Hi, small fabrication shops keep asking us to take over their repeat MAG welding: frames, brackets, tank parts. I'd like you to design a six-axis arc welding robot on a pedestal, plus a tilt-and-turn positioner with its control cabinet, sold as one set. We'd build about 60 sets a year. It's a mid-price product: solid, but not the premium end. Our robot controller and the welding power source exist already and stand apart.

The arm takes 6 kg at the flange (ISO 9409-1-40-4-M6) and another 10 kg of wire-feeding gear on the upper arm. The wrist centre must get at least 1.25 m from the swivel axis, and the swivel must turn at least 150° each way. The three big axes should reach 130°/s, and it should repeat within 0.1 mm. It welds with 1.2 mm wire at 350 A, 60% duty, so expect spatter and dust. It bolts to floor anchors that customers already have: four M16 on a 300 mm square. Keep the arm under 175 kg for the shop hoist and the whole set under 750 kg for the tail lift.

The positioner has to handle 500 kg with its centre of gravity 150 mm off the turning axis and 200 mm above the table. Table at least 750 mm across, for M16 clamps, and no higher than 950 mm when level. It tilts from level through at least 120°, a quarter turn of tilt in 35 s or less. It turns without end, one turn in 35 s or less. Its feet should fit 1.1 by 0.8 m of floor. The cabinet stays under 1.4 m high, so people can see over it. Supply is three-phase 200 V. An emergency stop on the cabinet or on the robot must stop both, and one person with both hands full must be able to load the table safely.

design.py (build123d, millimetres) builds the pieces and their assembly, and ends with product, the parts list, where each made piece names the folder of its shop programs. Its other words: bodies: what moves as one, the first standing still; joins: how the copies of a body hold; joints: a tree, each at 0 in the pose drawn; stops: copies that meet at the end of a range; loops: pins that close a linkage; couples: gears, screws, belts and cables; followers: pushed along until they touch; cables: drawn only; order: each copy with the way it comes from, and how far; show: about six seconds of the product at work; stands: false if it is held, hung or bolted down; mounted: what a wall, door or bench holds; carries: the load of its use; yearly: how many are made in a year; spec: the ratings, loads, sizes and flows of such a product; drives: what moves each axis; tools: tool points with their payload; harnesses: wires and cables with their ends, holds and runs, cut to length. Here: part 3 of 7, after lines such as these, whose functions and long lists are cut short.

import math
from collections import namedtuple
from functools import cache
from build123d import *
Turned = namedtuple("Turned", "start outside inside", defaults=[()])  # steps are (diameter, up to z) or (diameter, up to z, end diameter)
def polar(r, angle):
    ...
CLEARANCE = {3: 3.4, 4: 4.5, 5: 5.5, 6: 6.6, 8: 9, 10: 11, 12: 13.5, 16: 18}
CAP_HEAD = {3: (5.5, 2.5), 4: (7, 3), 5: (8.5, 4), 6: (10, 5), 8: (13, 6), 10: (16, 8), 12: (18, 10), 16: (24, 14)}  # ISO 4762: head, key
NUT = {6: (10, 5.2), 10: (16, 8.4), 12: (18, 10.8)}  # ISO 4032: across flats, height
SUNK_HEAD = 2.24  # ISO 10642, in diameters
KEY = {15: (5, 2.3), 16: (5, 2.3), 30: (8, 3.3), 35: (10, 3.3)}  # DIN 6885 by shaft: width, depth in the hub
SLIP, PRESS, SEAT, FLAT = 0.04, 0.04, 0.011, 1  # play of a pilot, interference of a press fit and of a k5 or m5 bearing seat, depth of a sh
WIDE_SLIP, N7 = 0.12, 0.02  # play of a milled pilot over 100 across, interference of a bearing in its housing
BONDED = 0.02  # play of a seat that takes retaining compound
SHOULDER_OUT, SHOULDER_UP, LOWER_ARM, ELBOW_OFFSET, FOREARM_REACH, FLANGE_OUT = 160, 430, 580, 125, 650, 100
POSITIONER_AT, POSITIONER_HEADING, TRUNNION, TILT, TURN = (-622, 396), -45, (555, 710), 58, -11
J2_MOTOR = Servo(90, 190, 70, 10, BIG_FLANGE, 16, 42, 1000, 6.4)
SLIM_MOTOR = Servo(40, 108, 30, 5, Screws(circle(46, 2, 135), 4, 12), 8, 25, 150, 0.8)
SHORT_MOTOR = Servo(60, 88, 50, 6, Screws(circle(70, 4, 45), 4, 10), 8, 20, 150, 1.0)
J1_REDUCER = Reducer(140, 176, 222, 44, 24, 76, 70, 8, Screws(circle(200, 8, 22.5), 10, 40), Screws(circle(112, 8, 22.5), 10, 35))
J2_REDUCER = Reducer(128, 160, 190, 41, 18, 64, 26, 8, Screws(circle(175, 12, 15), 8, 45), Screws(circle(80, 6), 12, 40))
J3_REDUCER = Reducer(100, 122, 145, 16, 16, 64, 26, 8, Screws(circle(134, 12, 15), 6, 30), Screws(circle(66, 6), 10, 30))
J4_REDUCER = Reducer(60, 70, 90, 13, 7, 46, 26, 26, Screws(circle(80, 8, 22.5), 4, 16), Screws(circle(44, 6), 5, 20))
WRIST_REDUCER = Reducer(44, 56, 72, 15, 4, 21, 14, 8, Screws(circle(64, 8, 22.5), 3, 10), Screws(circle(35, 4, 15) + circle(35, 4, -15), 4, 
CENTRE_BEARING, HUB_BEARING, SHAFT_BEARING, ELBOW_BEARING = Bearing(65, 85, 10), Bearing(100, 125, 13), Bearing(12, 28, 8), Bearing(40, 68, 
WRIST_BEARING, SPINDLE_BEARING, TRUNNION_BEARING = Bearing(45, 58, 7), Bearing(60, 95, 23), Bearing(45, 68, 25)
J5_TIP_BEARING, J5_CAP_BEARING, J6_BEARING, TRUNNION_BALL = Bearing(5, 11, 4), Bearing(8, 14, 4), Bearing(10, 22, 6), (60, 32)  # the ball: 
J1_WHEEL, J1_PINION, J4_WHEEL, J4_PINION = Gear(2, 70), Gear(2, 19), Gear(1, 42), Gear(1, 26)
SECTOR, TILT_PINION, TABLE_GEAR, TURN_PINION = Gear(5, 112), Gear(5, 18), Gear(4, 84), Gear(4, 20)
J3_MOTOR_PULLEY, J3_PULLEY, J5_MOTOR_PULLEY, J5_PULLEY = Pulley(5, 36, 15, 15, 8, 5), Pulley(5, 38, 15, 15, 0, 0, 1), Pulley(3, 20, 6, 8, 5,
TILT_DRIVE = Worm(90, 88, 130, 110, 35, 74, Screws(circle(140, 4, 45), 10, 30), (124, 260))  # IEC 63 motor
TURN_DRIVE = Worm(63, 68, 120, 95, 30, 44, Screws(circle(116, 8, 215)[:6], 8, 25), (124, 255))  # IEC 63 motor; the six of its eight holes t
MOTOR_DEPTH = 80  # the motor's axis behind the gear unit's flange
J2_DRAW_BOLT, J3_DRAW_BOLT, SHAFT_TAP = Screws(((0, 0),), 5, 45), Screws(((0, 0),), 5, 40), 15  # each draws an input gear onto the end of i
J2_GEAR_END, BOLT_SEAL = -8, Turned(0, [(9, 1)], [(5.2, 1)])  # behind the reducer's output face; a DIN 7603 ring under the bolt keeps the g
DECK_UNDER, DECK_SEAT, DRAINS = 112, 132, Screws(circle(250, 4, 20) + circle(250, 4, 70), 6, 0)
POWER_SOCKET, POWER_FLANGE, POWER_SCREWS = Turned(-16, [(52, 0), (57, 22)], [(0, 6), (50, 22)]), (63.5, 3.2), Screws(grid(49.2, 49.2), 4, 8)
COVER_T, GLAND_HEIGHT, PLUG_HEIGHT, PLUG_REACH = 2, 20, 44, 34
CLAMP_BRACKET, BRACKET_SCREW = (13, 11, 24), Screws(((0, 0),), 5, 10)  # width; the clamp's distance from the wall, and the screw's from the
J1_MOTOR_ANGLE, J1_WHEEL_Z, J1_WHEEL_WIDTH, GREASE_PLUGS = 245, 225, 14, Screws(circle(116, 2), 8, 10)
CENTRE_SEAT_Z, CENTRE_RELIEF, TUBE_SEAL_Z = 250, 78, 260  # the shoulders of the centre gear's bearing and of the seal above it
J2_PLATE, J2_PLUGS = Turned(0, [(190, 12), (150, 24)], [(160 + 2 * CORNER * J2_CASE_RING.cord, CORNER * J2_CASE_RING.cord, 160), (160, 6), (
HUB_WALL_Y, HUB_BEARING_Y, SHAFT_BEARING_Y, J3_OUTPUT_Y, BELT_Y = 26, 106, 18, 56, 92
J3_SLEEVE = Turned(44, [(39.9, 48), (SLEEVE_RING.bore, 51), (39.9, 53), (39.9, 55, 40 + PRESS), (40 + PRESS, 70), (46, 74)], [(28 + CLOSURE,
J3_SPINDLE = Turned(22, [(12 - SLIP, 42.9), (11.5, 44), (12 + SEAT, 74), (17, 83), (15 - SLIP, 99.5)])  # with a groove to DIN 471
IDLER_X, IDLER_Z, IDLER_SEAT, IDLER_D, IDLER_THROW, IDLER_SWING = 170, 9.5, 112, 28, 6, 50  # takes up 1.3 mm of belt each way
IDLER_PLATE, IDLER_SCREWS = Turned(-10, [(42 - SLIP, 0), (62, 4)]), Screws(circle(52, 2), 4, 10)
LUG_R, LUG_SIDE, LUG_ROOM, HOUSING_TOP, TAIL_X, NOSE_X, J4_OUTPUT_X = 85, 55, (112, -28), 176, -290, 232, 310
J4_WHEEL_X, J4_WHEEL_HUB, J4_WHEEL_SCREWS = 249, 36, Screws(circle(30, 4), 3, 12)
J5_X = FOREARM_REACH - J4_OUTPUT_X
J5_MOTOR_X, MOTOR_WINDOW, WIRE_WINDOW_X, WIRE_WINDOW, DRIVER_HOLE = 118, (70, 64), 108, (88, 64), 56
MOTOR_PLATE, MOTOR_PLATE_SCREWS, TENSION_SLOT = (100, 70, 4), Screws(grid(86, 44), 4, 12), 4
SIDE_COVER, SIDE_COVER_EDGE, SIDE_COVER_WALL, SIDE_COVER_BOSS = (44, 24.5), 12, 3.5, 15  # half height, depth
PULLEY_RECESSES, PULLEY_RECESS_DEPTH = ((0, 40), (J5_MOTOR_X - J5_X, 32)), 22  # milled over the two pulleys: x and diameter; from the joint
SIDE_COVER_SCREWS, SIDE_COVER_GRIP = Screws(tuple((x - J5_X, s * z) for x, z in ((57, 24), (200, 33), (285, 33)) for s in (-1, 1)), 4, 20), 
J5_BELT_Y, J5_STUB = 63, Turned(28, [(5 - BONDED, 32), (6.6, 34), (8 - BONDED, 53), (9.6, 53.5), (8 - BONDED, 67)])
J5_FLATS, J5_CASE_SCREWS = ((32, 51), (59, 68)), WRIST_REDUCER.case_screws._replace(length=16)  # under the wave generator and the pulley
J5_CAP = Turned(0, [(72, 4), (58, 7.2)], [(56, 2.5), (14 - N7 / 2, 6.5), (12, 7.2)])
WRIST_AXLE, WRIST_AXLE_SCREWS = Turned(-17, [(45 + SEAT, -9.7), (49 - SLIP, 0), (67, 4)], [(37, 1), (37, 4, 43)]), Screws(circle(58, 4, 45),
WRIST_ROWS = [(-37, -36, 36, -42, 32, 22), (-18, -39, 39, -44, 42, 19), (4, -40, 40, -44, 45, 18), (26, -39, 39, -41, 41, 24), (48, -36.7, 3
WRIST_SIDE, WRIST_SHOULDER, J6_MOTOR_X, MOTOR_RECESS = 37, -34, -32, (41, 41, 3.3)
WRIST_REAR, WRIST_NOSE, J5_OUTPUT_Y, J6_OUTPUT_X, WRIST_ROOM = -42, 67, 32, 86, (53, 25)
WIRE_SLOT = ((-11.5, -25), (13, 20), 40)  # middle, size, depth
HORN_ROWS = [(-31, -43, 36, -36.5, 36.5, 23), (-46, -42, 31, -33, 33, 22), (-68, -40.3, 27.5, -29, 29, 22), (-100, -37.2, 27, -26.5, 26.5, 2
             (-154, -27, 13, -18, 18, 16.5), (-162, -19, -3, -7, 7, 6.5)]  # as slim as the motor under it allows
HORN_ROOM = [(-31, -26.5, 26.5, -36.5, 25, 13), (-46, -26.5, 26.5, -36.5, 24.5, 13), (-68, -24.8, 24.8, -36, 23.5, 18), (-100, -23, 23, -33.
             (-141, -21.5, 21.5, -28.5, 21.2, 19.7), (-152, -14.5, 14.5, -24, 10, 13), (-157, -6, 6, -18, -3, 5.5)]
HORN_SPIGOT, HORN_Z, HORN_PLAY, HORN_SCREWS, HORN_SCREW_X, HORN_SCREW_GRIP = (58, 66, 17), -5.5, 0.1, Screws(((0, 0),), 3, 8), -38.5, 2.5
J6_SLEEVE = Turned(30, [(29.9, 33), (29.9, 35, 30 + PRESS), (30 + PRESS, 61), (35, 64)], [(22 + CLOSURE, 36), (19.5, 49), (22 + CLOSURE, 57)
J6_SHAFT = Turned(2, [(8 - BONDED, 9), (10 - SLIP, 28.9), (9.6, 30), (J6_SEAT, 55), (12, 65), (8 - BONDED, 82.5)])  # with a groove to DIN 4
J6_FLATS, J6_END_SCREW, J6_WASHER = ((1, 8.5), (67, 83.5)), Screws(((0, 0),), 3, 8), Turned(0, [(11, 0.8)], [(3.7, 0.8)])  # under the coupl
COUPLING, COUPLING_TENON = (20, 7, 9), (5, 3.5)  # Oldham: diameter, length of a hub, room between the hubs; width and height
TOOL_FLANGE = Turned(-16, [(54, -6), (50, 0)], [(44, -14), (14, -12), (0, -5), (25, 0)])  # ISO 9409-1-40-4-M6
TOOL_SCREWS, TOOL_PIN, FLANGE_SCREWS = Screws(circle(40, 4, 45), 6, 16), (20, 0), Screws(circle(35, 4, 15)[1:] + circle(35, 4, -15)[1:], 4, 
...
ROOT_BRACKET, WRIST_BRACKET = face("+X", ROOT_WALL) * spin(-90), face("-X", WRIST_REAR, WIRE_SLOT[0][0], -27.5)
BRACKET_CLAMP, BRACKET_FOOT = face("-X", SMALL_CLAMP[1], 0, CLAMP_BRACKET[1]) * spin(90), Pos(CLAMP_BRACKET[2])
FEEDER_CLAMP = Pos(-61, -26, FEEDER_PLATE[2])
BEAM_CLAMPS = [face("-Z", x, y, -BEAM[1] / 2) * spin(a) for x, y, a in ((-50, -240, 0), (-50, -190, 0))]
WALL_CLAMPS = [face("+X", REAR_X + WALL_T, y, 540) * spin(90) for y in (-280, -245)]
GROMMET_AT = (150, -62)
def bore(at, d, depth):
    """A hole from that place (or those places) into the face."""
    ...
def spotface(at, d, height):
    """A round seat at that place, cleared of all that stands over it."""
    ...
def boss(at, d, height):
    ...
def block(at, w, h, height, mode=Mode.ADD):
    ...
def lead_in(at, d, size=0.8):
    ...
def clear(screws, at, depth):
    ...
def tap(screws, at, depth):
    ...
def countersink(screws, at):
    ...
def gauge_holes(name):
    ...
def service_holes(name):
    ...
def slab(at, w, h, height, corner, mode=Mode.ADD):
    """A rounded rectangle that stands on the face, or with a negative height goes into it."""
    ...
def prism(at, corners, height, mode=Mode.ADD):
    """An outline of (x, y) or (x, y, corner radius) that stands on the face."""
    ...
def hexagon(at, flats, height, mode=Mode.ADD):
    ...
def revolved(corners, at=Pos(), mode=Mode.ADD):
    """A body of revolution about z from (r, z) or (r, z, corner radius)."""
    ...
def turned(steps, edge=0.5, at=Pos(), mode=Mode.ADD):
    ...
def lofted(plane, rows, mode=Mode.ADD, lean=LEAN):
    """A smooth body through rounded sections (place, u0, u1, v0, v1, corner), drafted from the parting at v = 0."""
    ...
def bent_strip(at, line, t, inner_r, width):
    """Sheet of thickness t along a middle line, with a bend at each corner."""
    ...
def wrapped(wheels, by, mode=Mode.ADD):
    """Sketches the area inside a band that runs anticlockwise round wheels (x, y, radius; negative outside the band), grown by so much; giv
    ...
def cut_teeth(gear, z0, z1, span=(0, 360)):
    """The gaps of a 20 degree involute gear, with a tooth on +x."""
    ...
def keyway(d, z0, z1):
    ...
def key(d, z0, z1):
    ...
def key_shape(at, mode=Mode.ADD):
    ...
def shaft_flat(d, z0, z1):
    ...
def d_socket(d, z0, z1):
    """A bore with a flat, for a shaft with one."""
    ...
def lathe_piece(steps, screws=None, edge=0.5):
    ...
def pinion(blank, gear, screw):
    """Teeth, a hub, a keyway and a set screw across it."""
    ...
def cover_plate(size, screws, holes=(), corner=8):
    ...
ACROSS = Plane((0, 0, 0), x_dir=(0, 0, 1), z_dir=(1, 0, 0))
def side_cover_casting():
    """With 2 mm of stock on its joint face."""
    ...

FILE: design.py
def make_side_cover():
    """About the bend axis."""
    depth = SIDE_COVER[1]
    with BuildPart() as cover:
        add(side_cover_casting())
        block(FLIP, 2 * J5_X, 200, 5, CUT)
        for x, d in PULLEY_RECESSES:
            spotface(Pos(x), d, PULLEY_RECESS_DEPTH)
        clear(SIDE_COVER_SCREWS, lift(depth), depth)
        spotface(seats(SIDE_COVER_SCREWS, lift(SIDE_COVER_GRIP)), 8, depth)
    return cover.part


def make_j5_motor_plate():
    w, h, t = MOTOR_PLATE
    with BuildPart() as plate:
        with BuildSketch():
            RectangleRounded(w, h, 7)
            Circle(SHORT_MOTOR.spigot / 2 + 0.15, mode=CUT)
            with Locations(*MOTOR_PLATE_SCREWS.points):
                SlotCenterToCenter(TENSION_SLOT, CLEARANCE[4], mode=CUT)
        extrude(amount=t)
        tap(SHORT_MOTOR.screws, lift(t), t)
    return plate.part


def make_j5_input_shaft():
    with BuildPart() as shaft:
        turned(J5_STUB, 0.2)
        for start, end in J5_FLATS:
            shaft_flat(J5_PULLEY.bore, start, end)
    return shaft.part


def make_j5_bearing_cap():
    return lathe_piece(J5_CAP, J5_CASE_SCREWS, 0.2)


def make_wrist_axle():
    return lathe_piece(WRIST_AXLE, WRIST_AXLE_SCREWS)


@cache
def wrist_skin():
    """With the stock of its nose, and a boss for the horn's spigot."""
    (w, h, corner), stock = HORN_SPIGOT, 2
    with BuildPart() as skin:
        lofted(Plane.YZ, WRIST_ROWS)
        lofted(Plane.YZ, [(x, -w / 2 - stock, w / 2 + stock, HORN_Z - h / 2 - stock, HORN_Z + h / 2 + stock, corner + stock) for x in (WRIST_REAR - 3, WRIST_SHOULDER)])
    return skin.part


def make_wrist_body():
    nose, motor = face("+X", WRIST_NOSE), face("-X", J6_MOTOR_X)
    output, far = face("+Y", y=J5_OUTPUT_Y), face("-Y", y=-WRIST_SIDE)
    with BuildPart() as body:
        add(wrist_skin())
        for machined in (nose, face("-X", WRIST_SHOULDER), far, face("+Y", y=WRIST_SIDE)):
            block(machined, 200, 200, 20, CUT)
        slab(face("-X", WRIST_SHOULDER, 0, HORN_Z), *HORN_SPIGOT[:2], WRIST_SHOULDER - WRIST_REAR, HORN_SPIGOT[2])
        slab(motor, *MOTOR_RECESS[:2], J6_MOTOR_X - WRIST_REAR, MOTOR_RECESS[2], CUT)
        bore(nose, WRIST_REDUCER.body, 3)
        bore(nose, SLIM_MOTOR.spigot, WRIST_NOSE - WRIST_REAR)
        bore(nose, J6_SLEEVE.outside[-1][0] + 1, WRIST_NOSE - J6_SLEEVE.outside[-2][1])
        tap(WRIST_REDUCER.case_screws, nose, 9)
        tap(SLIM_MOTOR.screws, motor * spin(90), 14)
        tap(BRACKET_SCREW, WRIST_BRACKET * BRACKET_FOOT, 11)
        slab(face("-X", WRIST_REAR, *WIRE_SLOT[0]), *WIRE_SLOT[1], -WIRE_SLOT[2], 6.2, CUT)
        spotface(output * lift(2), WRIST_REDUCER.body + 2, 5)
        spotface(output, WRIST_REDUCER.output, 5)
        clear(WRIST_REDUCER.output_screws, output, 8)
        bore(output, J5_TIP_BEARING.outside - N7 / 2, J5_TIP_BEARING.width)
        bore(output, J5_TIP_BEARING.outside - 2, 8)
        bore(far, WRIST_BEARING.outside - N7, WRIST_BEARING.width)
        lead_in(far, WRIST_BEARING.outside, 0.5)
        bore(far, WRIST_ROOM[0], WRIST_SIDE + WRIST_ROOM[1])
        for seat in HORN_SEATS:
            tap(HORN_SCREWS, seat, 10)
        gauge_holes("Wrist body")
        service_holes("Wrist body")
    return body.part


@cache
def horn_skin():
    with BuildPart() as skin:
        lofted(ACROSS, HORN_ROWS)
    return skin.part


@cache
def horn_room():
    with BuildPart() as room:
        lofted(Plane.YZ, HORN_ROOM, lean=0)
    return room.part


def make_motor_horn():
    (w, h, corner), joint = HORN_SPIGOT, face("+X", WRIST_SHOULDER, 0, HORN_Z)
    with BuildPart() as horn:
        add(horn_skin())
        add(horn_room(), mode=CUT)
        block(joint, 100, 100, 5, CUT)
        slab(joint, w + 2 * HORN_PLAY, h + 2 * HORN_PLAY, WRIST_REAR - WRIST_SHOULDER - 0.5, corner + HORN_PLAY, CUT)
        for seat in HORN_SEATS:
            spotface(seats(HORN_SCREWS, seat), 6.5, 8)
            clear(HORN_SCREWS, seat, 4)
    return horn.part


def make_j6_bearing_sleeve():
    return lathe_piece(J6_SLEEVE)


def make_j6_drive_shaft():
    with BuildPart() as shaft:
        turned(J6_SHAFT, 0.3)
        for start, end in J6_FLATS:
            shaft_flat(SLIM_MOTOR.shaft, start, end)
        tap(J6_END_SCREW, lift(J6_SHAFT.outside[-1][1]), 10)
    return shaft.part


def make_tool_flange():
    with BuildPart() as flange:
        turned(TOOL_FLANGE)
        clear(FLANGE_SCREWS, Pos(), 14)
        bore(seats(FLANGE_SCREWS, Pos()), 7.5, 7)
        tap(TOOL_SCREWS, Pos(), 11)
        bore(Pos(*TOOL_PIN), 6, 7)
        gauge_holes("Tool flange")
    return flange.part


# ---------------------------------------------------------------- torch, feeder plate and stay

@cache
def torch_seat():
    """A bore with a flat opposite the slit."""
    with BuildSketch() as seat:
        with Locations((0, TORCH_OFFSET)):
            Circle(TORCH_SEAT / 2)
        Rectangle(TORCH_SEAT, 2 * (TORCH_OFFSET - TORCH_FLAT), mode=CUT)
        fillet(seat.vertices().group_by(Axis.Y)[0], 3.2)
    return seat.sketch


def make_torch_bracket():
    ear = TORCH_OFFSET + CLAMP_R + 12
    with BuildPart() as bracket:
        with BuildSketch() as outline:
            Circle(BRACKET_R)
            Rectangle(30, ear, align=(Align.CENTER, Align.MIN))
            with Locations((0, TORCH_OFFSET)):
                Circle(CLAMP_R)
            fillet([v for v in outline.vertices() if abs(abs(v.X) - 15) < 0.01 and v.Y < ear - 1], 9)
        extrude(amount=BRACKET_T)
        extrude(torch_seat(), BRACKET_T, mode=CUT)
        block(Pos(0, ear), CLAMP_SLIT, 2 * (ear - TORCH_OFFSET), BRACKET_T, CUT)
        clear(SENSOR_SCREWS, lift(BRACKET_T), BRACKET_T)
        clear(CLAMP_SCREW, CLAMP_SEAT, 15)
        tap(CLAMP_SCREW, CLAMP_SEAT, 30)
    return bracket.part


def make_torch_body():
    with BuildPart() as body:
        turned(TORCH_BODY, 0.6)
        tap(NECK_SCREWS, NECK_SEAT, NECK_SCREWS.length + 2)
    return body.part


def make_torch_sleeve():
    with BuildPart() as sleeve:
        turned(TORCH_SLEEVE._replace(inside=()), 1)
        bore(face("-Z", z=TORCH_SLEEVE.start), TORCH_SLEEVE.inside[0][0], TORCH_SLEEVE.inside[0][1] - TORCH_SLEEVE.start)
        bore(lift(TORCH_SLEEVE.inside[1][1]), TORCH_SLEEVE.inside[1][0], TORCH_SLEEVE.inside[1][1] - TORCH_SLEEVE.inside[0][1])
        block(Pos(0, 0.02 - TORCH_FLAT - 5, TORCH_SLEEVE.start), TORCH_SEAT, 10, TORCH_SLEEVE.outside[0][1] - TORCH_SLEEVE.start, CUT)
        clear(NECK_SCREWS, NECK_SEAT * lift(6), 12)
    return sleeve.part


def bent_rod(d, wall, legs, bends, radius):
    """Rod or tube that starts along y and bends toward x."""
    with BuildPart() as rod:
        with BuildLine():
            leg = Line((0, 0), (0, legs[0]))
            for length, angle in zip(legs[1:], bends):
                centre = leg @ 1 + (leg % 1).rotate(Axis.Z, -90) * radius
                arc = TangentArc(leg @ 1, centre + (leg @ 1 - centre).rotate(Axis.Z, -angle), tangent=leg % 1)
                leg = Line(arc @ 1, arc @ 1 + (arc % 1) * length)
        with BuildSketch(Plane.XZ):
            Circle(d / 2)
            if wall:
                Circle(d / 2 - wall, mode=CUT)
        sweep()
    return rod.part


def make_torch_neck():
    with BuildPart() as neck:
        add(bent_rod(NECK_D, NECK_WALL, (NECK_STRAIGHT, NECK_END), (NECK_BEND,), NECK_R))
        block(Pos(0, sum(NECK_FLAT) / 2, NECK_D / 2 - FLAT), NECK_D, NECK_FLAT[1] - NECK_FLAT[0], FLAT, CUT)
    return neck.part


def make_gas_diffuser():
    with BuildPart() as diffuser:
        turned(DIFFUSER, 0.3)
        bore(GAS_PORTS, GAS_PORT[0], 4)
    return diffuser.part


def make_feeder_plate():
    top = lift(FEEDER_PLATE[2])
    with BuildPart() as plate:
        slab(Pos(), *FEEDER_PLATE, 8)
        clear(FEEDER_PLATE_SCREWS, top, FEEDER_PLATE[2])
        clear(FEEDER_SCREWS, top, FEEDER_PLATE[2])
        bore(seats(FEEDER_SCREWS, FLIP), FEEDER_COUNTERBORE, FEEDER_PLATE[2] - FEEDER_SCREW_GRIP)
        bore(FEEDER_CLAMP, 6, 10)
    return plate.part


def make_cable_stay():
    return bent_rod(STAY_D, 0, STAY_LEGS, STAY_BENDS, STAY_R)


# ---------------------------------------------------------------- positioner

def flat_bar(w, h, t):
    with BuildPart() as bar:
        Box(w, h, t, align=UP)
    return bar.part


def make_side_plate():
    top = Pos(*TRUNNION, PLATE_T)
    with BuildPart() as plate:
        prism(Pos(), SIDE_OUTLINE, PLATE_T)
        bore(top, TRUNNION_BOSS.outside[0][0] + 0.4, PLATE_T)
        tap(SWITCH_SCREWS, top * spin(SWITCH_ANGLE), PLATE_T)
        bore(top * spin(SWITCH_ANGLE) * Pos(*GROMMET_AT), 16, PLATE_T)
        for angle in SECTOR_BRUSH_ANGLES:
            clear(SECTOR_BRUSH_SCREWS, top * spin(angle), PLATE_T)
    return plate.part


def make_front_pad():
    with BuildPart() as pad:
        Box(FRONT_PAD[1] - FRONT_PAD[0], PAD_Y[1] - PAD_Y[0], PLATE_T, align=UP)
        bore(Pos(LEVELLER[0] - sum(FRONT_PAD) / 2, 0, PLATE_T), LEVELLER[1], PLATE_T)
        bore(Pos(FRONT_ANCHOR_X - sum(FRONT_PAD) / 2, 0, PLATE_T), PAD_ANCHOR, PLATE_T)
    return pad.part


def make_rear_pad():
    with BuildPart() as pad:
        Box(REAR_PAD[1] - REAR_PAD[0], PAD_Y[1] - PAD_Y[0], PLATE_T, align=UP)
        bore(Pos(0, REAR_ANCHOR_Y, PLATE_T), PAD_ANCHOR, PLATE_T)
    return pad.part


def make_cross_bar():
    return flat_bar(CROSS_BAR[1] - CROSS_BAR[0], 2 * PAD_Y[0], PLATE_T)


def make_front_wall():
    with BuildPart() as wall:
        bent_strip(face("-Y", y=SIDE_Y), FRONT_WALL, WALL_T, WALL_BEND_R, 2 * SIDE_Y)
    return wall.part


def make_rear_wall():
    with BuildPart() as wall:
        bent_strip(face("-Y", y=SIDE_Y), REAR_WALL, WALL_T, WALL_BEND_R, 2 * SIDE_Y)
        slab(REAR_HATCH_AT, *REAR_HATCH, -WALL_T, 20, CUT)
        tap(REAR_COVER_SCREWS, REAR_HATCH_AT, WALL_T)
        bore(FRAME_GLANDS, 20, WALL_T)
        bore(RETURN_AT, RETURN_HOLE, WALL_T)
        bore(WALL_CLAMPS, 6, WALL_T)
    return wall.part


def make_rear_cover():
    return cover_plate(REAR_COVER, REAR_COVER_SCREWS)


def make_rating_plate():
    return flat_bar(*NAME_PLATES[0][2:], 1)


def make_load_plate():
    return flat_bar(*NAME_PLATES[1][2:], 1)


def make_tilt_bracket():
    (x0, x1, z0, z1), pinion_at = TILT_BRACKET, Pos(*TILT_PINION_AT, PLATE_T)
    with BuildPart() as plate:
        prism(Pos(), [(x0, z0), (x1, z0, 30), (x1, z1 + 16, 8), (x0 + 120, z1 + 16), (x0, z1 - 10)], PLATE_T)
        slab(Pos(*TRUNNION) * spin(PINION_ANGLE) * Pos(TILT_STOP_R + 15), *TONGUE, PLATE_T, 8)
        bore(pinion_at, TILT_OPENING, PLATE_T)
        tap(TILT_PLATE_SCREWS, pinion_at, PLATE_T)
        tap(PINION_GUARD_SCREWS, PINION_GUARD_SEAT, 12)
    return plate.part


def make_tilt_motor_plate():
    """About the pinion's axis; its slots point at the trunnion."""
    with BuildPart() as plate:
        with BuildSketch():
            with Locations(TILT_PLATE_AT):
                RectangleRounded(*TILT_PLATE, 12)
            Circle(TILT_DRIVE.spigot / 2 + 0.15, mode=CUT)
            with Locations(*TILT_PLATE_SCREWS.points):
                SlotCenterToCenter(MESH_SLOT, CLEARANCE[TILT_PLATE_SCREWS.m], rotation=PINION_ANGLE, mode=CUT)
        extrude(amount=PLATE_T)
        countersink(TILT_DRIVE.screws, FLIP)
    return plate.part


def make_pinion_guard():
    with BuildPart() as guard:
        prism(Pos(), PINION_GUARD, COVER_T)
        clear(PINION_GUARD_SCREWS, lift(COVER_T), COVER_T)
    return guard.part


def make_bracket_web():
    return flat_bar(BRACKET_WEB, SIDE_Y - TILT_BRACKET_Y - PLATE_T, PLATE_T)


def make_trunnion_boss():
    return lathe_piece(TRUNNION_BOSS, edge=1)


def make_trunnion_pin():
    with BuildPart() as pin:
        turned(TRUNNION_PIN, 0.8)
        tap(CAM_SCREW, lift(TRUNNION_PIN.outside[-1][1]), 28)
    return pin.part


def make_switch_cam():
    r, lobe, t = CAM
    with BuildPart() as cam:
        boss(Pos(), 2 * r, t)
        prism(Pos(), [polar(r - 0.2, -CAM_DWELL - CAM_RAMP), (*polar(lobe, -CAM_DWELL), 4), (*polar(lobe, CAM_DWELL), 4), polar(r - 0.2, CAM_DWELL + CAM_RAMP)], t)
        bore(lift(t), 12.5, t)
    return cam.part


def make_head_beam():
    w, h, wall, corner = BEAM
    with BuildPart() as beam:
        slab(face("-Y", y=HEAD_END), w, h, 2 * HEAD_END, corner)
        slab(face("-Y", y=HEAD_END), w - 2 * wall, h - 2 * wall, 2 * HEAD_END, corner - wall, CUT)
        bore(lift(h / 2), CARTRIDGE.outside[0][0] + WIDE_SLIP, h)
        tap(CARTRIDGE_SCREWS, lift(h / 2), wall)
        tap(BRUSH_SCREWS, BRUSH_AT, wall)
        bore(BEAM_CLAMPS, 6, wall)
    return beam.part


def make_end_plate():
    with BuildPart() as plate:
        slab(Pos(), *END_PLATE, HEAD_END_T, 25)
        bore(lift(HEAD_END_T), TRUNNION_PIN.outside[0][0] - PRESS, HEAD_END_T)
    return plate.part


def sector_blank():
    tip_r, (start, end) = SECTOR.module * (SECTOR.teeth + 2) / 2, SECTOR_SPAN
    lobes = [at * lift(-HEAD_END_T) for at in TILT_STOPS]
    with BuildPart() as sector:
        with BuildSketch() as outline:
            with BuildLine():
                CenterArc((0, 0), tip_r, start, end - start)
                Polyline(polar(tip_r, end), (0, 0), polar(tip_r, start))
            make_face()
            RectangleRounded(*END_PLATE, 25)
            with Locations(*lobes):
                Circle(TILT_STOP_LOBE / 2)
            fillet([v for v in outline.edges().filter_by(GeomType.LINE).vertices() if any((Vector(v) - at.position).length < TILT_STOP_LOBE / 2 + 1 for at in lobes)], 5)
        extrude(amount=HEAD_END_T)
    return sector.part


def make_tilt_sector():
    with BuildPart() as sector:
        add(sector_blank())
        cut_teeth(SECTOR, 0, HEAD_END_T, SECTOR_SPAN)
        clear(SECTOR_HOLES, lift(HEAD_END_T), HEAD_END_T)
        bore(lift(HEAD_END_T), TRUNNION_PIN.outside[0][0] - PRESS, HEAD_END_T)
        bore(TILT_STOPS, TILT_STOP_PIN.outside[0][0] - PRESS, HEAD_END_T)
    return sector.part


def make_tilt_stop_pin():
    return lathe_piece(TILT_STOP_PIN, edge=1)


def make_gear_guard():
    """About the trunnion's middle, like the head."""
    with BuildPart() as guard:
        with BuildSketch(Plane.XY.offset(GUARD_Z)):
            wrapped(GUARDED, GUARD_T)
            wrapped(GUARDED, 0, CUT)
        extrude(amount=GUARD_HEIGHT)
        bore(GUARD_SEATS, CLEARANCE[GUARD_SCREW.m], GUARD_T + 1)
        bore(GEAR_NIPPLE_AT, 6, GUARD_T)
    return guard.part


def make_guard_lid():
    with BuildPart() as lid:
        with BuildSketch():
            wrapped(GUARDED, GUARD_T)
            Circle(LID_HOLE / 2, mode=CUT)
        extrude(amount=COVER_T)
    return lid.part


def make_turn_bracket():
    """The turn drive's pilot is a slot that points at the spindle."""
    with BuildPart() as plate:
        with BuildSketch():
            wrapped(GUARDED, -GUARD_PLAY)
            Circle((CARTRIDGE_FLANGE + WIDE_SLIP) / 2, mode=CUT)
            with Locations(TURN_PINION_AT):
                SlotCenterToCenter(TURN_SLOT, TURN_DRIVE.spigot + WIDE_SLIP, rotation=TURN_PINION_ANGLE, mode=CUT)
        extrude(amount=PLATE_T)
        bore(seats(TURN_DRIVE.screws, Pos(*TURN_PINION_AT, PLATE_T) * spin(TURN_SKEW)), TURN_HOLE, PLATE_T)
        bore([lift(-BEAM[1] / 2) * at for at in GUARD_SEATS], GUARD_SCREW.m, GUARD_T + 11)
    return plate.part


def make_tilt_pinion():
    return pinion(TILT_PINION_BLANK, TILT_PINION, 6)


def make_turn_pinion():
    return pinion(TURN_PINION_BLANK, TURN_PINION, 6)


def make_spindle_cartridge():
    with BuildPart() as cartridge:
        turned(CARTRIDGE, 1)
        clear(CARTRIDGE_SCREWS, lift(CARTRIDGE.outside[1][1]), 12)
        bore(SPINDLE_NIPPLE_AT, 6, 11)
    return cartridge.part


def make_spindle():
    with BuildPart() as spindle:
        turned(SPINDLE, 0.8)
        tap(FACEPLATE_SCREWS, lift(TABLE_GEAR_BLANK.inside[0][1]), 16)
    return spindle.part


def make_table_gear():
    with BuildPart() as gear:
        turned(TABLE_GEAR_BLANK)
        cut_teeth(TABLE_GEAR, TABLE_GEAR_BLANK.start, TABLE_GEAR_BLANK.outside[0][1])
        clear(FACEPLATE_SCREWS, lift(FACEPLATE_Z), FACEPLATE_Z - TABLE_GEAR_BLANK.start)
    return gear.part

def make_faceplate():
    with BuildPart() as plate:
        with BuildSketch():
            Circle(FACEPLATE_D / 2)
            Circle(CENTRE_HOLE / 2, mode=CUT)
            with PolarLocations((SLOT_FROM + SLOT_TO) / 2, SLOTS):
                SlotCenterToCenter(SLOT_TO - SLOT_FROM, SLOT_W, mode=CUT)
            with PolarLocations(SLOT_TO, SLOTS):
                Circle(SLOT_EYE / 2, mode=CUT)
        extrude(amount=FACEPLATE_T)
        countersink(FACEPLATE_SCREWS, lift(FACEPLATE_T))
    return plate.part


# ---------------------------------------------------------------- cabinet

def make_cabinet_shell():
    with BuildPart() as shell:
        bent_strip(lift(SHEET), SHELL_LINE, SHEET, BEND_R, CABINET_SIZE[2] - 2 * SHEET)
        bore(SHELL_GLANDS + WALL_SOCKETS, GLAND_HOLE, SHEET)
        bore([ISOLATOR_AT, MODE_AT], CONTROL_HOLE, SHEET)
        bore(POST_HOLES, POST_HOLE, SHEET)  # plug welds
        bore(SHELL_EARTH, CLINCH_STUD.outside[0][0], SHEET)
    return shell.part


def make_cabinet_end():
    """The floor, and turned over the roof."""
    (w, d, _), front = CABINET_SIZE, DOOR_DEPTH + DOOR_GAP
    with BuildPart() as end:
        prism(Pos(), [(0, front + BEND_R + SHEET), (w, front + BEND_R + SHEET), (w, d, 4), (0, d, 4)], SHEET)
        bent_strip(face("+X", LIP + 1), [(front + SHEET / 2, SILL), (front + SHEET / 2, SHEET / 2), (d / 2, SHEET / 2)], SHEET, BEND_R, w - 2 * LIP - 2)
        bore([Pos(x, y, SHEET) for x, y in EYES], CLEARANCE[12], SHEET)
    return end.part


def make_door():
    (w, _, h), m, back = CABINET_SIZE, SHEET / 2, BEND_R + SHEET
    with BuildPart() as door:
        bent_strip(lift(DOOR_Z + back), [(m, DOOR_DEPTH), (m, m), (w - m, m), (w - m, DOOR_DEPTH)], SHEET, BEND_R, h - DOOR_Z - 2 * back)
        bent_strip(face("+X", back), [(DOOR_DEPTH, DOOR_Z + m), (m, DOOR_Z + m), (m, h - m), (DOOR_DEPTH, h - m)], SHEET, BEND_R, w - 2 * back)
        bore(CONTROLS + [HANDLE], CONTROL_HOLE, SHEET)
        bore([DOOR_EARTH, DOOR_CLIP], CLINCH_STUD.outside[0][0], SHEET)
    return door.part


def make_door_stay():
    """Its slot slides on the pin, and lifts off it with the door."""
    (width, t, slot), (shut, wide) = DOOR_STAY, DOOR_STAY_REACH
    with BuildPart() as stay:
        with BuildSketch():
            SlotCenterPoint((wide / 2, 0), (wide, 0), width)
            Circle(slot / 2, mode=CUT)
            SlotCenterPoint(((shut - 5 + wide) / 2, 0), (wide, 0), slot, mode=CUT)
        extrude(amount=t)
    return stay.part


def make_door_stay_lug():
    (width, length, t), back = DOOR_STAY_LUG, SHEET - DOOR_STAY_EYE[1]
    with BuildPart() as lug:
        prism(Pos(), [(-width / 2, back), (width / 2, back), (width / 2, back + length, 10), (-width / 2, back + length, 10)], t)
        bore(lift(t), SHOULDER_SCREW.outside[0][0], t)
    return lug.part


def make_door_stay_pin():
    return lathe_piece(DOOR_STAY_PIN)


def make_equipment_plate():
    with BuildPart() as plate:
        slab(Pos(), *PANEL, SHEET, 8)
        clear(PANEL_SCREWS, lift(SHEET), SHEET)
        for z in RAIL_Z:
            bore(seats(RAIL_SCREWS, Pos(0, z - PANEL_Z, SHEET)), CLINCH_NUT.outside[0][0], SHEET)
        bore([seat for at in PANEL_DUCTS for seat in seats(DUCT_SCREWS, at)], CLINCH_NUT.outside[0][0], SHEET)
        bore([PANEL_EARTH, *PANEL_CLIPS], CLINCH_STUD.outside[0][0], SHEET)
    return plate.part


def make_plate_post():
    return lathe_piece(PANEL_POST)


# ---------------------------------------------------------------- bought parts

@cache
def screw(kind, m, length):
    head, flats = CAP_HEAD[m]
    with BuildPart() as piece:
        boss(lift(-length), m, length)
        if kind == "ISO4762":
            turned(Turned(0, [(head, 0.9 * m), (head, m, 0.9 * head)]), 0)
            hexagon(lift(m), flats, -0.55 * m, CUT)
        elif kind == "ISO7380":
            turned(Turned(0, [(1.9 * m, 0.15 * m), (1.9 * m, 0.55 * m, m)]), 0)
            hexagon(lift(0.55 * m), 0.62 * m, -0.35 * m, CUT)
        elif kind == "ISO10642":
            turned(Turned(m * (1 - SUNK_HEAD) / 2, [(m, 0, m * SUNK_HEAD)]), 0)
            hexagon(Pos(), flats - 2, -0.37 * m, CUT)
        elif kind == "ISO4026":
            hexagon(Pos(), m / 2, -0.4 * length, CUT)
    return piece.part


@cache
def nut(m, flats=None, height=None):
    flats, height = (flats, height) if flats else NUT[m]
    with BuildPart() as piece:
        hexagon(Pos(), flats, height)
        spotface(Pos(), m, height)
    return piece.part


@cache
def bearing_ring(size, inner):
    """One ring, with the row of balls or rollers as a ridge on the inner one."""
    d, big, w = size
    mid, ridge = (d + big) / 2, (big - d) / 7
    if inner:
        return lathe_piece(Turned(0, [(mid - ridge, 0.3 * w), (mid + ridge, 0.7 * w), (mid - ridge, w)], [(d, w)]), edge=0.3)
    return lathe_piece(Turned(0, [(big, w)], [(mid, 0.3 * w - 0.05), (mid + ridge + 0.1, 0.7 * w + 0.05), (mid, w)]), edge=0.3)


@cache
def trunnion_ring(inner):
    """One ring of the spherical plain bearing, about its middle."""
    (d, big, w), (ball, ball_w) = TRUNNION_BEARING, TRUNNION_BALL
    with BuildPart() as ring:
        turned(Turned(-ball_w / 2, [(big, ball_w / 2)], [(d, ball_w / 2)]) if inner else Turned(-w / 2, [(big, w / 2)]))
        Sphere(ball / 2 + 0.04 * (not inner), mode=Mode.INTERSECT if inner else CUT)
    return ring.part


def dowel(dowels):
    return lathe_piece(Turned(0, [(dowels.d, dowels.length)]), edge=dowels.d / 10)


def make_pulley_key():
    with BuildPart() as piece:
        key_shape(Pos())
    return piece.part


def lip_seal(size):
    """Its back lies on z = 0; its open side faces what it holds back."""
    return lathe_piece(Turned(0, [(size.outside, size.width)], [(size.bore, 2), (size.outside - 5, size.width)]), edge=0)


def o_ring(ring):
    with BuildPart() as piece:
        Torus((ring.bore + ring.cord) / 2, ring.cord / 2)
    return piece.part


def end_cap(d, t):
    return lathe_piece(Turned(-t, [(d, 0)], [(d - 4, -2), (0, 0)]))


def circlip(groove):
    """DIN 471, 1 thick."""
    r = groove / 2
    with BuildPart() as clip:
        with BuildSketch():
            with Locations((0, 0.4)):
                Circle(r + 1.45)
            with Locations(polar(r + 1.6, 242), polar(r + 1.6, 298)):
                Circle(1.7)
                Circle(0.8, mode=CUT)
            Circle(r, mode=CUT)
            Rectangle(0.55 * r, 2 * r, align=(Align.CENTER, Align.MAX), mode=CUT)
        extrude(amount=1)
    return clip.part


def power_stud(at):
    """M10; the cable's lug lies under the nut."""
    boss(at, 10, 14)
    hexagon(at * lift(3), *NUT[10])


def servo_body(s, z0, z1):
    """An eight-sided length of the motor, which leaves the flange's screws free."""
    flats = 2 * math.hypot(*s.screws.points[0]) - CAP_HEAD[s.screws.m][0] - 1
    with BuildSketch(Plane.XY.offset(z0)) as section:
        Rectangle(s.frame, s.frame)
        Rectangle(flats, flats, rotation=45, mode=Mode.INTERSECT)
        fillet(section.vertices(), s.frame / 5)
    extrude(section.sketch, z1 - z0)


def servo_socket(s, encoder):
    """The middle of a socket, on the motor's side."""
    aside, along = {SLIM_MOTOR: (-4, 0.54), SHORT_MOTOR: (4, 0.42)}.get(s, (0, 0.42))
    return face("+Y", aside if encoder else -aside, s.frame / 2, -s.length * (0.92 if encoder and s is SLIM_MOTOR else 0.9 if encoder else along))


def socket_mouth(s, encoder):
    """Where a small motor's plug enters: from the side, or on the slim motor from the flange."""
    height = 6 if encoder else 9
    return servo_socket(s, encoder) * (face("-Y", 0, -5, height / 2) if s is SLIM_MOTOR else lift(height))


def add_socket(s, encoder):
    if s.frame > 60:
        boss(servo_socket(s, encoder) * lift(-3), 24, 15)
    else:
        block(servo_socket(s, encoder) * lift(-4), 12, 10, 10 if encoder else 13)


@cache
def servo_stator(s):
    with BuildPart() as stator:
        slab(Pos(), s.frame, s.frame, -s.flange, s.frame / 12)
        boss(Pos(), s.spigot - SLIP, 2.5)
        servo_body(s, -0.62 * s.length, -s.flange)
        add_socket(s, False)
        clear(s.screws, Pos(), s.flange)
        bore(lift(3), s.shaft + 0.1, s.length)
        bore(lift(-0.12 * s.length), 0.52 * s.frame, s.length)
    return stator.part


@cache
def servo_brake(s):
    with BuildPart() as brake:
        servo_body(s, -0.8 * s.length, -0.62 * s.length)
        bore(Pos(), s.shaft + 0.1, s.length)
        bore(lift(-0.76 * s.length), 0.7 * s.frame, s.length)
    return brake.part


@cache
def servo_encoder(s):
    with BuildPart() as encoder:
        servo_body(s, -s.length, -0.8 * s.length)
        fillet(encoder.edges().group_by(Axis.Z)[0], s.frame / 16)
        add_socket(s, True)
        spotface(lift(-0.95 * s.length), 0.6 * s.frame, s.length)
    return encoder.part


@cache
def servo_rotor(s):
    """Shaft, magnets, brake disc and code disc."""
    d, w, n = s.shaft, s.frame, s.length
    with BuildPart() as rotor:
        turned(Turned(-0.9 * n, [(0.5 * w, -0.89 * n), (d, -0.79 * n), (0.66 * w, -0.765 * n), (d, -0.62 * n + 0.2), (0.5 * w, -0.12 * n - 0.2), (d, s.shaft_length)]), 0)
        key(d, 8, s.shaft_length) if d in KEY else shaft_flat(d, 5, s.shaft_length)
        if s is J2_MOTOR:
            tap(J2_DRAW_BOLT, lift(s.shaft_length), SHAFT_TAP)
    return rotor.part


@cache
def reducer_case(r):
    """The output face lies on z = 0, and the unit below it. Its gearing, main bearing and main seal are left off, and its screws are evenly spaced."""
    inner, race = r.rear - r.length, (r.rear - r.length) / 2
    with BuildPart() as case:
        turned(Turned(-r.length, [(r.body - SLIP, -r.front - r.thick), (r.flange, -r.front), (r.body - SLIP, -r.output / 40 - 2)],
                      [(r.bore, inner), (r.output + 0.4, race - 1.6), (r.output + 5, race + 1.6), (r.output + 0.4, -r.output / 40 - 2)]), 0)
        clear(r.case_screws, lift(-r.front), r.thick)
    return case.part


def thread_depth(r):
    return 2 * r.output_screws.m


@cache
def reducer_output(r, pilot=0, dowels=None):
    inner, race = r.rear - r.length + 0.2, (r.rear - r.length) / 2
    with BuildPart() as output:
        turned(Turned(inner, [(r.output - SLIP, race - 1.5), (r.output + 4.8, race + 1.5), (r.output - SLIP, 0)], [(r.bore + 5, inner + 2), (r.bore, 0)]), 0)
        tap(r.output_screws, Pos(), thread_depth(r))
        if pilot:
            bore(Pos(), pilot, 13)
        if dowels:
            bore(seats(dowels, Pos()), dowels.d + BONDED, dowels.length / 2 + 1)
    return output.part


def input_shaft(r, start, end):
    inner = r.rear - r.length
    turned(Turned(start, [(r.bore - 0.1, inner + 0.1), (r.bore + 4, inner + 2.1), (r.bore - 0.1, end)]), 0)


def make_j1_centre_gear():
    """It runs in the reducer's bearing at one end, and in the turret's at the other."""
    high, tip = DECK_SEAT - J1_WHEEL_Z, DECK_SEAT - CENTRE_SEAT_Z
    with BuildPart() as gear:
        input_shaft(J1_REDUCER, high, -30)
        turned(Turned(tip, [(CENTRE_BEARING.bore + SEAT, tip + CENTRE_BEARING.width), (J1_REDUCER.bore, high)]))
        boss(lift(high - J1_WHEEL_WIDTH), J1_WHEEL.module * (J1_WHEEL.teeth + 2), J1_WHEEL_WIDTH)
        cut_teeth(J1_WHEEL, high - J1_WHEEL_WIDTH, high)
        bore(Pos(), 57, -tip)
    return gear.part


def make_j2_input_gear():
    """Keyed to the motor's shaft, and drawn onto its end."""
    flange = -J2_REDUCER.front - J2_REDUCER.thick - J2_PLATE.outside[-1][1]
    start, floor = flange + 3, flange + J2_MOTOR.shaft_length
    with BuildPart() as gear:
        turned(Turned(start, [(J2_REDUCER.bore - 0.1, J2_GEAR_END)], [(J2_MOTOR.shaft, floor), (CLEARANCE[J2_DRAW_BOLT.m], J2_GEAR_END)]), 1)
        keyway(J2_MOTOR.shaft, start, floor)
    return gear.part


def make_j3_input_gear():
    """Bonded to the flat of its shaft, and drawn onto its end."""
    mouth = J3_SLEEVE.start - 2 - J3_OUTPUT_Y
    with BuildPart() as gear:
        turned(Turned(-J3_REDUCER.length, [(J3_REDUCER.bore - 0.1, mouth)], [(CLEARANCE[J3_DRAW_BOLT.m], mouth)]), 1)
        d_socket(SHAFT_BEARING.bore, J3_SPINDLE.start - J3_OUTPUT_Y, mouth)
        lead_in(lift(mouth), SHAFT_BEARING.bore - 2 * FLAT, 1.8)
    return gear.part


def make_j4_wave_generator():
    start = J4_WHEEL_X + 8 - J4_OUTPUT_X
    with BuildPart() as shaft:
        input_shaft(J4_REDUCER, start, -1)
        boss(lift(start), J4_WHEEL_HUB, -J4_REDUCER.length - 0.4 - start)
        bore(Pos(), 21, -start)
        tap(J4_WHEEL_SCREWS, face("-Z", z=start), 6)
    return shaft.part


@cache
def make_wrist_wave_generator():
    with BuildPart() as hub:
        input_shaft(WRIST_REDUCER, -WRIST_REDUCER.length, -3)
        d_socket(8, -WRIST_REDUCER.length, -3)
        bore(face("-Z", z=-WRIST_REDUCER.length), 8.02, 3)
    return hub.part


COUPLING_SCREW = face("+X", SLIM_MOTOR.shaft / 2 - FLAT, 0, -COUPLING[1] / 2)


def make_coupling_hub():
    """Its tenon stands on z = 0, at 45 degrees to its set screw."""
    (d, length, _), (width, height) = COUPLING, COUPLING_TENON
    with BuildPart() as hub:
        block(spin(45), d, width, height)
        block(lift(-length), d, d, length)
        turned(Turned(-length, [(d, height)], [(SLIM_MOTOR.shaft + 0.02, height)]), 0, mode=Mode.INTERSECT)
        spotface(COUPLING_SCREW * lift(-1), 4, d)
    return hub.part


def make_coupling_disc():
    (d, _, room), (width, height) = COUPLING, COUPLING_TENON
    with BuildPart() as disc:
        boss(lift(0.04), d, room - 0.08)
        for side in (Pos(), lift(room) * FLIP):
            block(side * spin(45), d + 1, width, height + 0.1, CUT)
    return disc.part


def pitch_radius(p):
    return p.pitch * p.teeth / math.tau


def pulley_screw(p):
    """Where the set screw's tip meets the key or the shaft's flat: in the hub or, without one, between the flanges."""
    return face("+X", p.bore / 2 + (KEY[p.bore][1] - 0.3 if p.bore in KEY else -FLAT), 0, p.hub and p.belt / 2 + 1.5 + p.hub / 2)


@cache
def pulley(p):
    """HTD; the belt runs on z = 0, the hub stands above it."""
    r, half = pitch_radius(p) - 0.12 * p.pitch, p.belt / 2 + 0.5
    with BuildPart() as wheel:
        with BuildSketch():
            Circle(r)
            with PolarLocations(r - 0.12 * p.pitch, p.teeth):
                Circle(0.3 * p.pitch, mode=CUT)
        extrude(amount=half, both=True)
        boss([lift(-half - 1), lift(half)][:p.flanges], 2 * r + 4, 1)
        if p.hub:
            boss(lift(half + 1), 2 * p.bore, p.hub)
        Hole(p.bore / 2)
        if p.bore in KEY:
            keyway(p.bore, -half - 1, half + 1 + p.hub)
        if p.screw:
            spotface(pulley_screw(p) * lift(-1), p.screw, r)
    return wheel.part


def belt(p, *wheels):
    """The teeth that lie in the pulleys' grooves are left off."""
    with BuildPart() as loop:
        with BuildSketch(Plane.XY.offset(-p.belt / 2)):
            wrapped(wheels, 0.24 * p.pitch)
            runs = wrapped(wheels, -0.12 * p.pitch, CUT)
            with Locations(*[Pos(run @ (k * p.pitch / run.length)) * spin(math.degrees(math.atan2((run % 0).Y, (run % 0).X))) for run in runs for k in range(4, int(run.length / p.pitch) - 3)]):
                Rectangle(0.55 * p.pitch, 0.6 * p.pitch)
        extrude(amount=p.belt)
    return loop.part


def make_j3_belt():
    return belt(J3_PULLEY, (0, 0, pitch_radius(J3_MOTOR_PULLEY)), (IDLER_X + IDLER_THROW, -IDLER_Z, -IDLER_D / 2 - 0.24 * J3_PULLEY.pitch), (LOWER_ARM, 0, pitch_radius(J3_PULLEY)))


def make_j5_belt():
    return belt(J5_PULLEY, (0, 0, pitch_radius(J5_MOTOR_PULLEY)), (J5_X - J5_MOTOR_X, 0, pitch_radius(J5_PULLEY)))


def make_belt_idler():
    return lathe_piece(Turned(BELT_Y - 9 - IDLER_SEAT, [(IDLER_D, IDLER_PLATE.start - 1), (13, IDLER_PLATE.start), (8, 2)]))


def right_angle_plug():
    """A right-angle circular plug; the cable leaves along +y."""
    with BuildPart() as plug:
        turned(Turned(2, [(31, 18), (25, PLUG_HEIGHT + 7), (25, PLUG_HEIGHT + 12, 16)], [(24, 12), (0, PLUG_HEIGHT + 12)]))
        turned(Turned(0, [(20, 20), (23, PLUG_REACH)]), at=face("+Y", z=PLUG_HEIGHT))
    return plug.part


@cache
def gland(m, cable):
    with BuildPart() as body:
        turned(Turned(-8, [(m, 0), (m + 2, GLAND_HEIGHT - 5), (m + 2, GLAND_HEIGHT, m - 3)]), 0)
        hexagon(Pos(), m + 4, 5)
        Hole(cable / 2)
    return body.part


@cache
def harness_clamp(d, height, stud=8):
    with BuildPart() as clamp:
        boss(lift(-stud), 6, stud)
        hexagon(Pos(), 10, height - d / 2 - 0.5)
        turned(Turned(-6, [(d + 5, 6)], [(d, 6)]), 0, face("+X", z=height))
    return clamp.part


def make_tie_mount():
    with BuildPart() as mount:
        slab(Pos(), 25, 25, 1.5, 2)
        block(Pos(), 12, 8, 6)
        block(lift(1.5), 6, 8, 2.5, CUT)
    return mount.part


def make_earth_stud():
    """The ring terminal lies between collar and nut."""
    with BuildPart() as stud:
        boss(lift(-8), 6, 24)
        hexagon(Pos(), NUT[6][0], 6)
        hexagon(lift(8), *NUT[6])
    return stud.part


def make_power_socket():
    side, t = POWER_FLANGE
    with BuildPart() as socket:
        turned(POWER_SOCKET)
        slab(Pos(), side, side, t, 6)
        clear(POWER_SCREWS, lift(t), t)
    return socket.part


def make_gas_bulkhead():
    return lathe_piece(Turned(-22, [(12, 0), (17, 6), (12, 18)], [(4, 18)]))


def make_neck_sleeve():
    start = TORCH_BODY.outside[-1][1]
    return bent_rod(NECK_D + 2 * NECK_COVER, NECK_COVER, (NECK_START + NECK_STRAIGHT - start, NECK_END + DIFFUSER.start), (NECK_BEND,), NECK_R)


def make_neck_liner():
    """Guides the wire from the cable to the contact tip; the gas passes the flats of its nipple."""
    d, hole = NECK_LINER
    with BuildPart() as liner:
        add(bent_rod(d, (d - hole) / 2, (NECK_START - TORCH_BODY.start + NECK_STRAIGHT, NECK_END + TIP.start), (NECK_BEND,), NECK_R))
        block(face("+Y"), 11.8, 5, 6)
        spotface(face("+Y"), hole, 6)
    return liner.part


def make_shock_sensor():
    top = lift(SENSOR.outside[-1][1])
    with BuildPart() as sensor:
        turned(SENSOR, 1)
        boss(lift(-4), 25 - SLIP, 4)
        boss(Pos(*TOOL_PIN, -5), 6 - SLIP, 5)
        block(SENSOR_SOCKET * lift(-10), 14, 14, 10)
        clear(TOOL_SCREWS, lift(8), 8)
        spotface(seats(TOOL_SCREWS, lift(8)), 11, 60)
        tap(SENSOR_SCREWS, top, 14)
    return sensor.part


def make_feeder_frame():
    """The rolls lie on one side of its plate and the gear case on the other. Of the gearing only the last wheel is drawn."""
    with BuildPart() as frame:
        slab(Pos(), 100, 74, 8, 6)
        prism(WIRE_LINE * face("-Y", y=22), [(-48, -38, 4), (38, -55, 4), (48, 34, 10), (-48, 40, 10)], 15)
        prism(WIRE_LINE * face("-Y", y=62), FEEDER_GEAR_CASE, 40)
        boss(WIRE_LINE * ROLL_AT * lift(-66), 30, 4)
        block(WIRE_LINE * face("+X", 36), 32, 36, 34)
        boss(WIRE_LINE * OUTLET, 24, 20)
        block(WIRE_LINE * face("-X", -30), 24, 20, 18)
        boss(WIRE_LINE * face("-X", -48), 12, 20)  # takes the wire conduit's coupling, up to 26 across
        power_stud(WIRE_LINE * face("+Y", 58, 16))
        boss(WIRE_LINE * FEEDER_MOTOR_AT, 82, 8)
        clear(FEEDER_MOTOR_SCREWS, WIRE_LINE * FEEDER_MOTOR_AT * FLIP, 8)
        bore([WIRE_LINE * PRESSURE_PIVOT, WIRE_LINE * VALVE_PORT], 8, 10)
        tap(FEEDER_SCREWS, lift(8), 8)
        bore(WIRE_LINE * OUTLET, TORCH_LINER.outside[0][0] + 0.2, 140)
        bore(WIRE_LINE * OUTLET * lift(20), TORCH_LINER.outside[1][0], 50)
        bore(WIRE_LINE * VALVE_PORT, 4, 16)  # the gas enters ahead of the liner's nipple
        bore(WIRE_LINE * ROLL_AT * lift(-7), 10.1, 34)
        bore(WIRE_LINE * ROLL_AT * lift(-40), 44.4, 10)
    return frame.part


def make_feed_roll():
    (d, w), (wide, deep) = FEED_ROLL, WIRE_GROOVE
    with BuildPart() as roll:
        turned(Turned(-49.9, [(44, -40.1), (10, -w / 2), (d, w / 2), (18, w / 2 + 8)]))
        revolved([(d / 2, -wide / 2), (d / 2, wide / 2), (d / 2 - deep, 0)], mode=CUT)
    return roll.part


def make_pressure_arm():
    d, w = PRESSURE_ROLLER
    with BuildPart() as arm:
        prism(face("-Y", y=7), [(-46, 16, 6), (46, 20, 4), (46, 34, 4), (-46, 38, 8)], 17)
        boss(ROLLER_AT * lift(-7), 18, 17)
        spotface(ROLLER_AT * lift(-w / 2 - 0.1), d + 1, w + 0.2)
        boss(ROLLER_AT * lift(-7), 8, 17)
        turned(Turned(0, [(10, 34), (26, 72), (26, 78, 18)]), at=Pos(34, -1.5, 28) * Rot(0, -22, 0))
        boss(PRESSURE_PIVOT * FLIP, 8, 8)
    return arm.part


def make_pressure_roller():
    d, w = PRESSURE_ROLLER
    return lathe_piece(Turned(-w / 2, [(d, w / 2)], [(8.06, w / 2)]))


def make_feeder_boot():
    with BuildPart() as boot:
        turned(FEEDER_BOOT)
        boss(BOOT_SOCKET * lift(-10), 12, 10)  # for the torch cable's two control cores
    return boot.part


def make_feeder_motor():
    with BuildPart() as motor:
        revolved([(0, 8), (41, 8, 3), (41, 62), (39, 62), (39, 185, 14), (0, 185)], FEEDER_MOTOR_AT)
        tap(FEEDER_MOTOR_SCREWS, FEEDER_MOTOR_AT * lift(8) * FLIP, 12)
        boss(FEEDER_SOCKET * lift(-20), 17, 20)
    return motor.part


def make_gas_valve():
    """Its armature is left off, so it is drawn open."""
    with BuildPart() as valve:
        block(VALVE_PORT, 24, 44, 22)
        boss(VALVE_PORT * lift(22), 22, 24)
        boss(VALVE_PORT * FLIP, 8, 8)
        spotface(VALVE_PORT * face("-Y", y=4, z=11), 6, 20)
        spotface(VALVE_PORT * lift(-8), 4, 19)
        bore(VALVE_INLET, 4, 12)
    return valve.part


def terminal_box(w):
    return face("+X", w.centres + w.motor[0] / 2 - 8, -w.radius - 80, -MOTOR_DEPTH) if w is TILT_DRIVE else face("-Z", w.centres, w.radius + 80, -MOTOR_DEPTH - w.motor[0] / 2 + 8)


def gear_motor(w):
    """Flange on z = 0, output along +z; the brake motor of the tilt toward -y, that of the turn toward +y."""
    (d, length), worm = w.motor, face("-Y" if w is TILT_DRIVE else "+Y", w.centres, 0, -MOTOR_DEPTH)
    neck = w.radius + 16
    with BuildPart() as unit:
        turned(Turned(-w.width, [(2 * w.radius, 0), (w.spigot, 4)]), 1)
        turned(Turned(14 - w.radius, [(70, neck), (d, neck + 10), (d - 20, neck + 170), (d, neck + length - 12), (d, neck + length, d - 24)]), 0, worm)
        with BuildSketch(Plane(worm * lift(neck + 10))) as fins:
            with PolarLocations(d / 2 - 7, 20):
                Rectangle(12, 4)
        extrude(fins.sketch, 160)
        block(terminal_box(w) * lift(-12), 70, 70, 44)
        tap(w.screws, Pos(), 2 * w.screws.m)
        bore(lift(4), w.shaft + 0.1, w.width)
        bore(lift(-40), 1.2 * w.radius + 0.4, 30)
    return unit.part


def gear_motor_shaft(w):
    with BuildPart() as shaft:
        turned(Turned(10 - w.width, [(w.shaft, -69.9), (1.2 * w.radius, -40.1), (w.shaft, w.shaft_length)]), 0)
        key(w.shaft, 6, w.shaft_length)
    return shaft.part


def make_tilt_gear_motor():
    return gear_motor(TILT_DRIVE)


def make_turn_gear_motor():
    return gear_motor(TURN_DRIVE)


def make_spindle_nut():
    with BuildPart() as ring:
        turned(Turned(0, [(80, 8), (80, 11, 72)], [(60, 11)]), 0)
        with PolarLocations(40, 4):
            Box(6, 7, 30, mode=CUT)
    return ring.part


def make_brush_foot():
    with BuildPart() as foot:
        block(Pos(), 80, 30, 8)
        clear(BRUSH_SCREWS, lift(8), 8)
    return foot.part


def make_brush_holder():
    w, h, _ = BRUSH
    with BuildPart() as holder:
        block(lift(8), 34, 30, BRUSH_Z - 8)
        block(Pos(0, -15, BRUSH_Z - 3), w + 8, 66, h + 6)
        block(Pos(0, -30, BRUSH_Z), w, 38, h, CUT)
        power_stud(BRUSH_STUD)
    return holder.part

def make_earth_brush():
    w, h, length = BRUSH
    with BuildPart() as brush:
        block(Pos(0, -11 - length / 2, BRUSH_Z), w, length, h)
        spotface(Pos(0, BRUSH_Y, BRUSH_Z), SPINDLE.outside[0][0], h)
    return brush.part


def make_weld_return_socket():
    with BuildPart() as socket:
        turned(RETURN_SOCKET)
        power_stud(face("-Z", z=RETURN_SOCKET.start))
    return socket.part


def make_grease_nipple():
    """DIN 71412 A."""
    with BuildPart() as nipple:
        turned(Turned(-5.5, [(6, 3), (4.9, 5.8), (4.9, 6.8, 6.5), (6.5, 7.9), (6.5, 10.5, 3.2)], [(2.5, 3), (0, 10.5)]), 0)
        hexagon(Pos(), 7, 3)
    return nipple.part


def make_limit_switch():
    (length, width, height), nose = SWITCH, face("+X", CAM[1] + 9, 0, SWITCH[2] - 5)
    with BuildPart() as switch:
        block(Pos(CAM[1] + 9 + length / 2), length, width, height)
        spotface(nose, PLUNGER_D + 0.1, 1)
        spotface(nose * lift(1), PLUNGER_D + 2.1, 3 + PLUNGER_TRAVEL)
        clear(SWITCH_SCREWS, lift(height), height)
    return switch.part


def make_sector_brush():
    """About the trunnion's axis. The bristles' last 12 mm, which reach between the teeth, are left off."""
    (depth, t, width), (tip, root) = SECTOR_BRUSH, SECTOR_BRUSH_R
    with BuildPart() as brush:
        block(Pos(root + depth / 2), depth, t, width)
        block(Pos((tip + root) / 2 + 1, 0, 3), root - tip + 2, t - 4, width - 3)
        tap(SECTOR_BRUSH_SCREWS, FLIP, 16)
    return brush.part


def make_switch_plunger():
    r, tip, collar = PLUNGER_D / 2, CAM[1] - 3, CAM[1] + 10
    with BuildPart() as plunger:
        revolved([(0, tip), (r, tip, r - 0.2), (r, collar), (r + 1, collar), (r + 1, collar + 3), (0, collar + 3)], face("+X", z=SWITCH[2] - 5))
    return plunger.part


def make_lifting_eye():
    """DIN 580 M12."""
    with BuildPart() as eye:
        turned(Turned(-20, [(12, 0), (30, 4), (30, 10, 20)]), 0)
        with Locations(face("+X", z=27)):
            Torus(21, 6)
    return eye.part
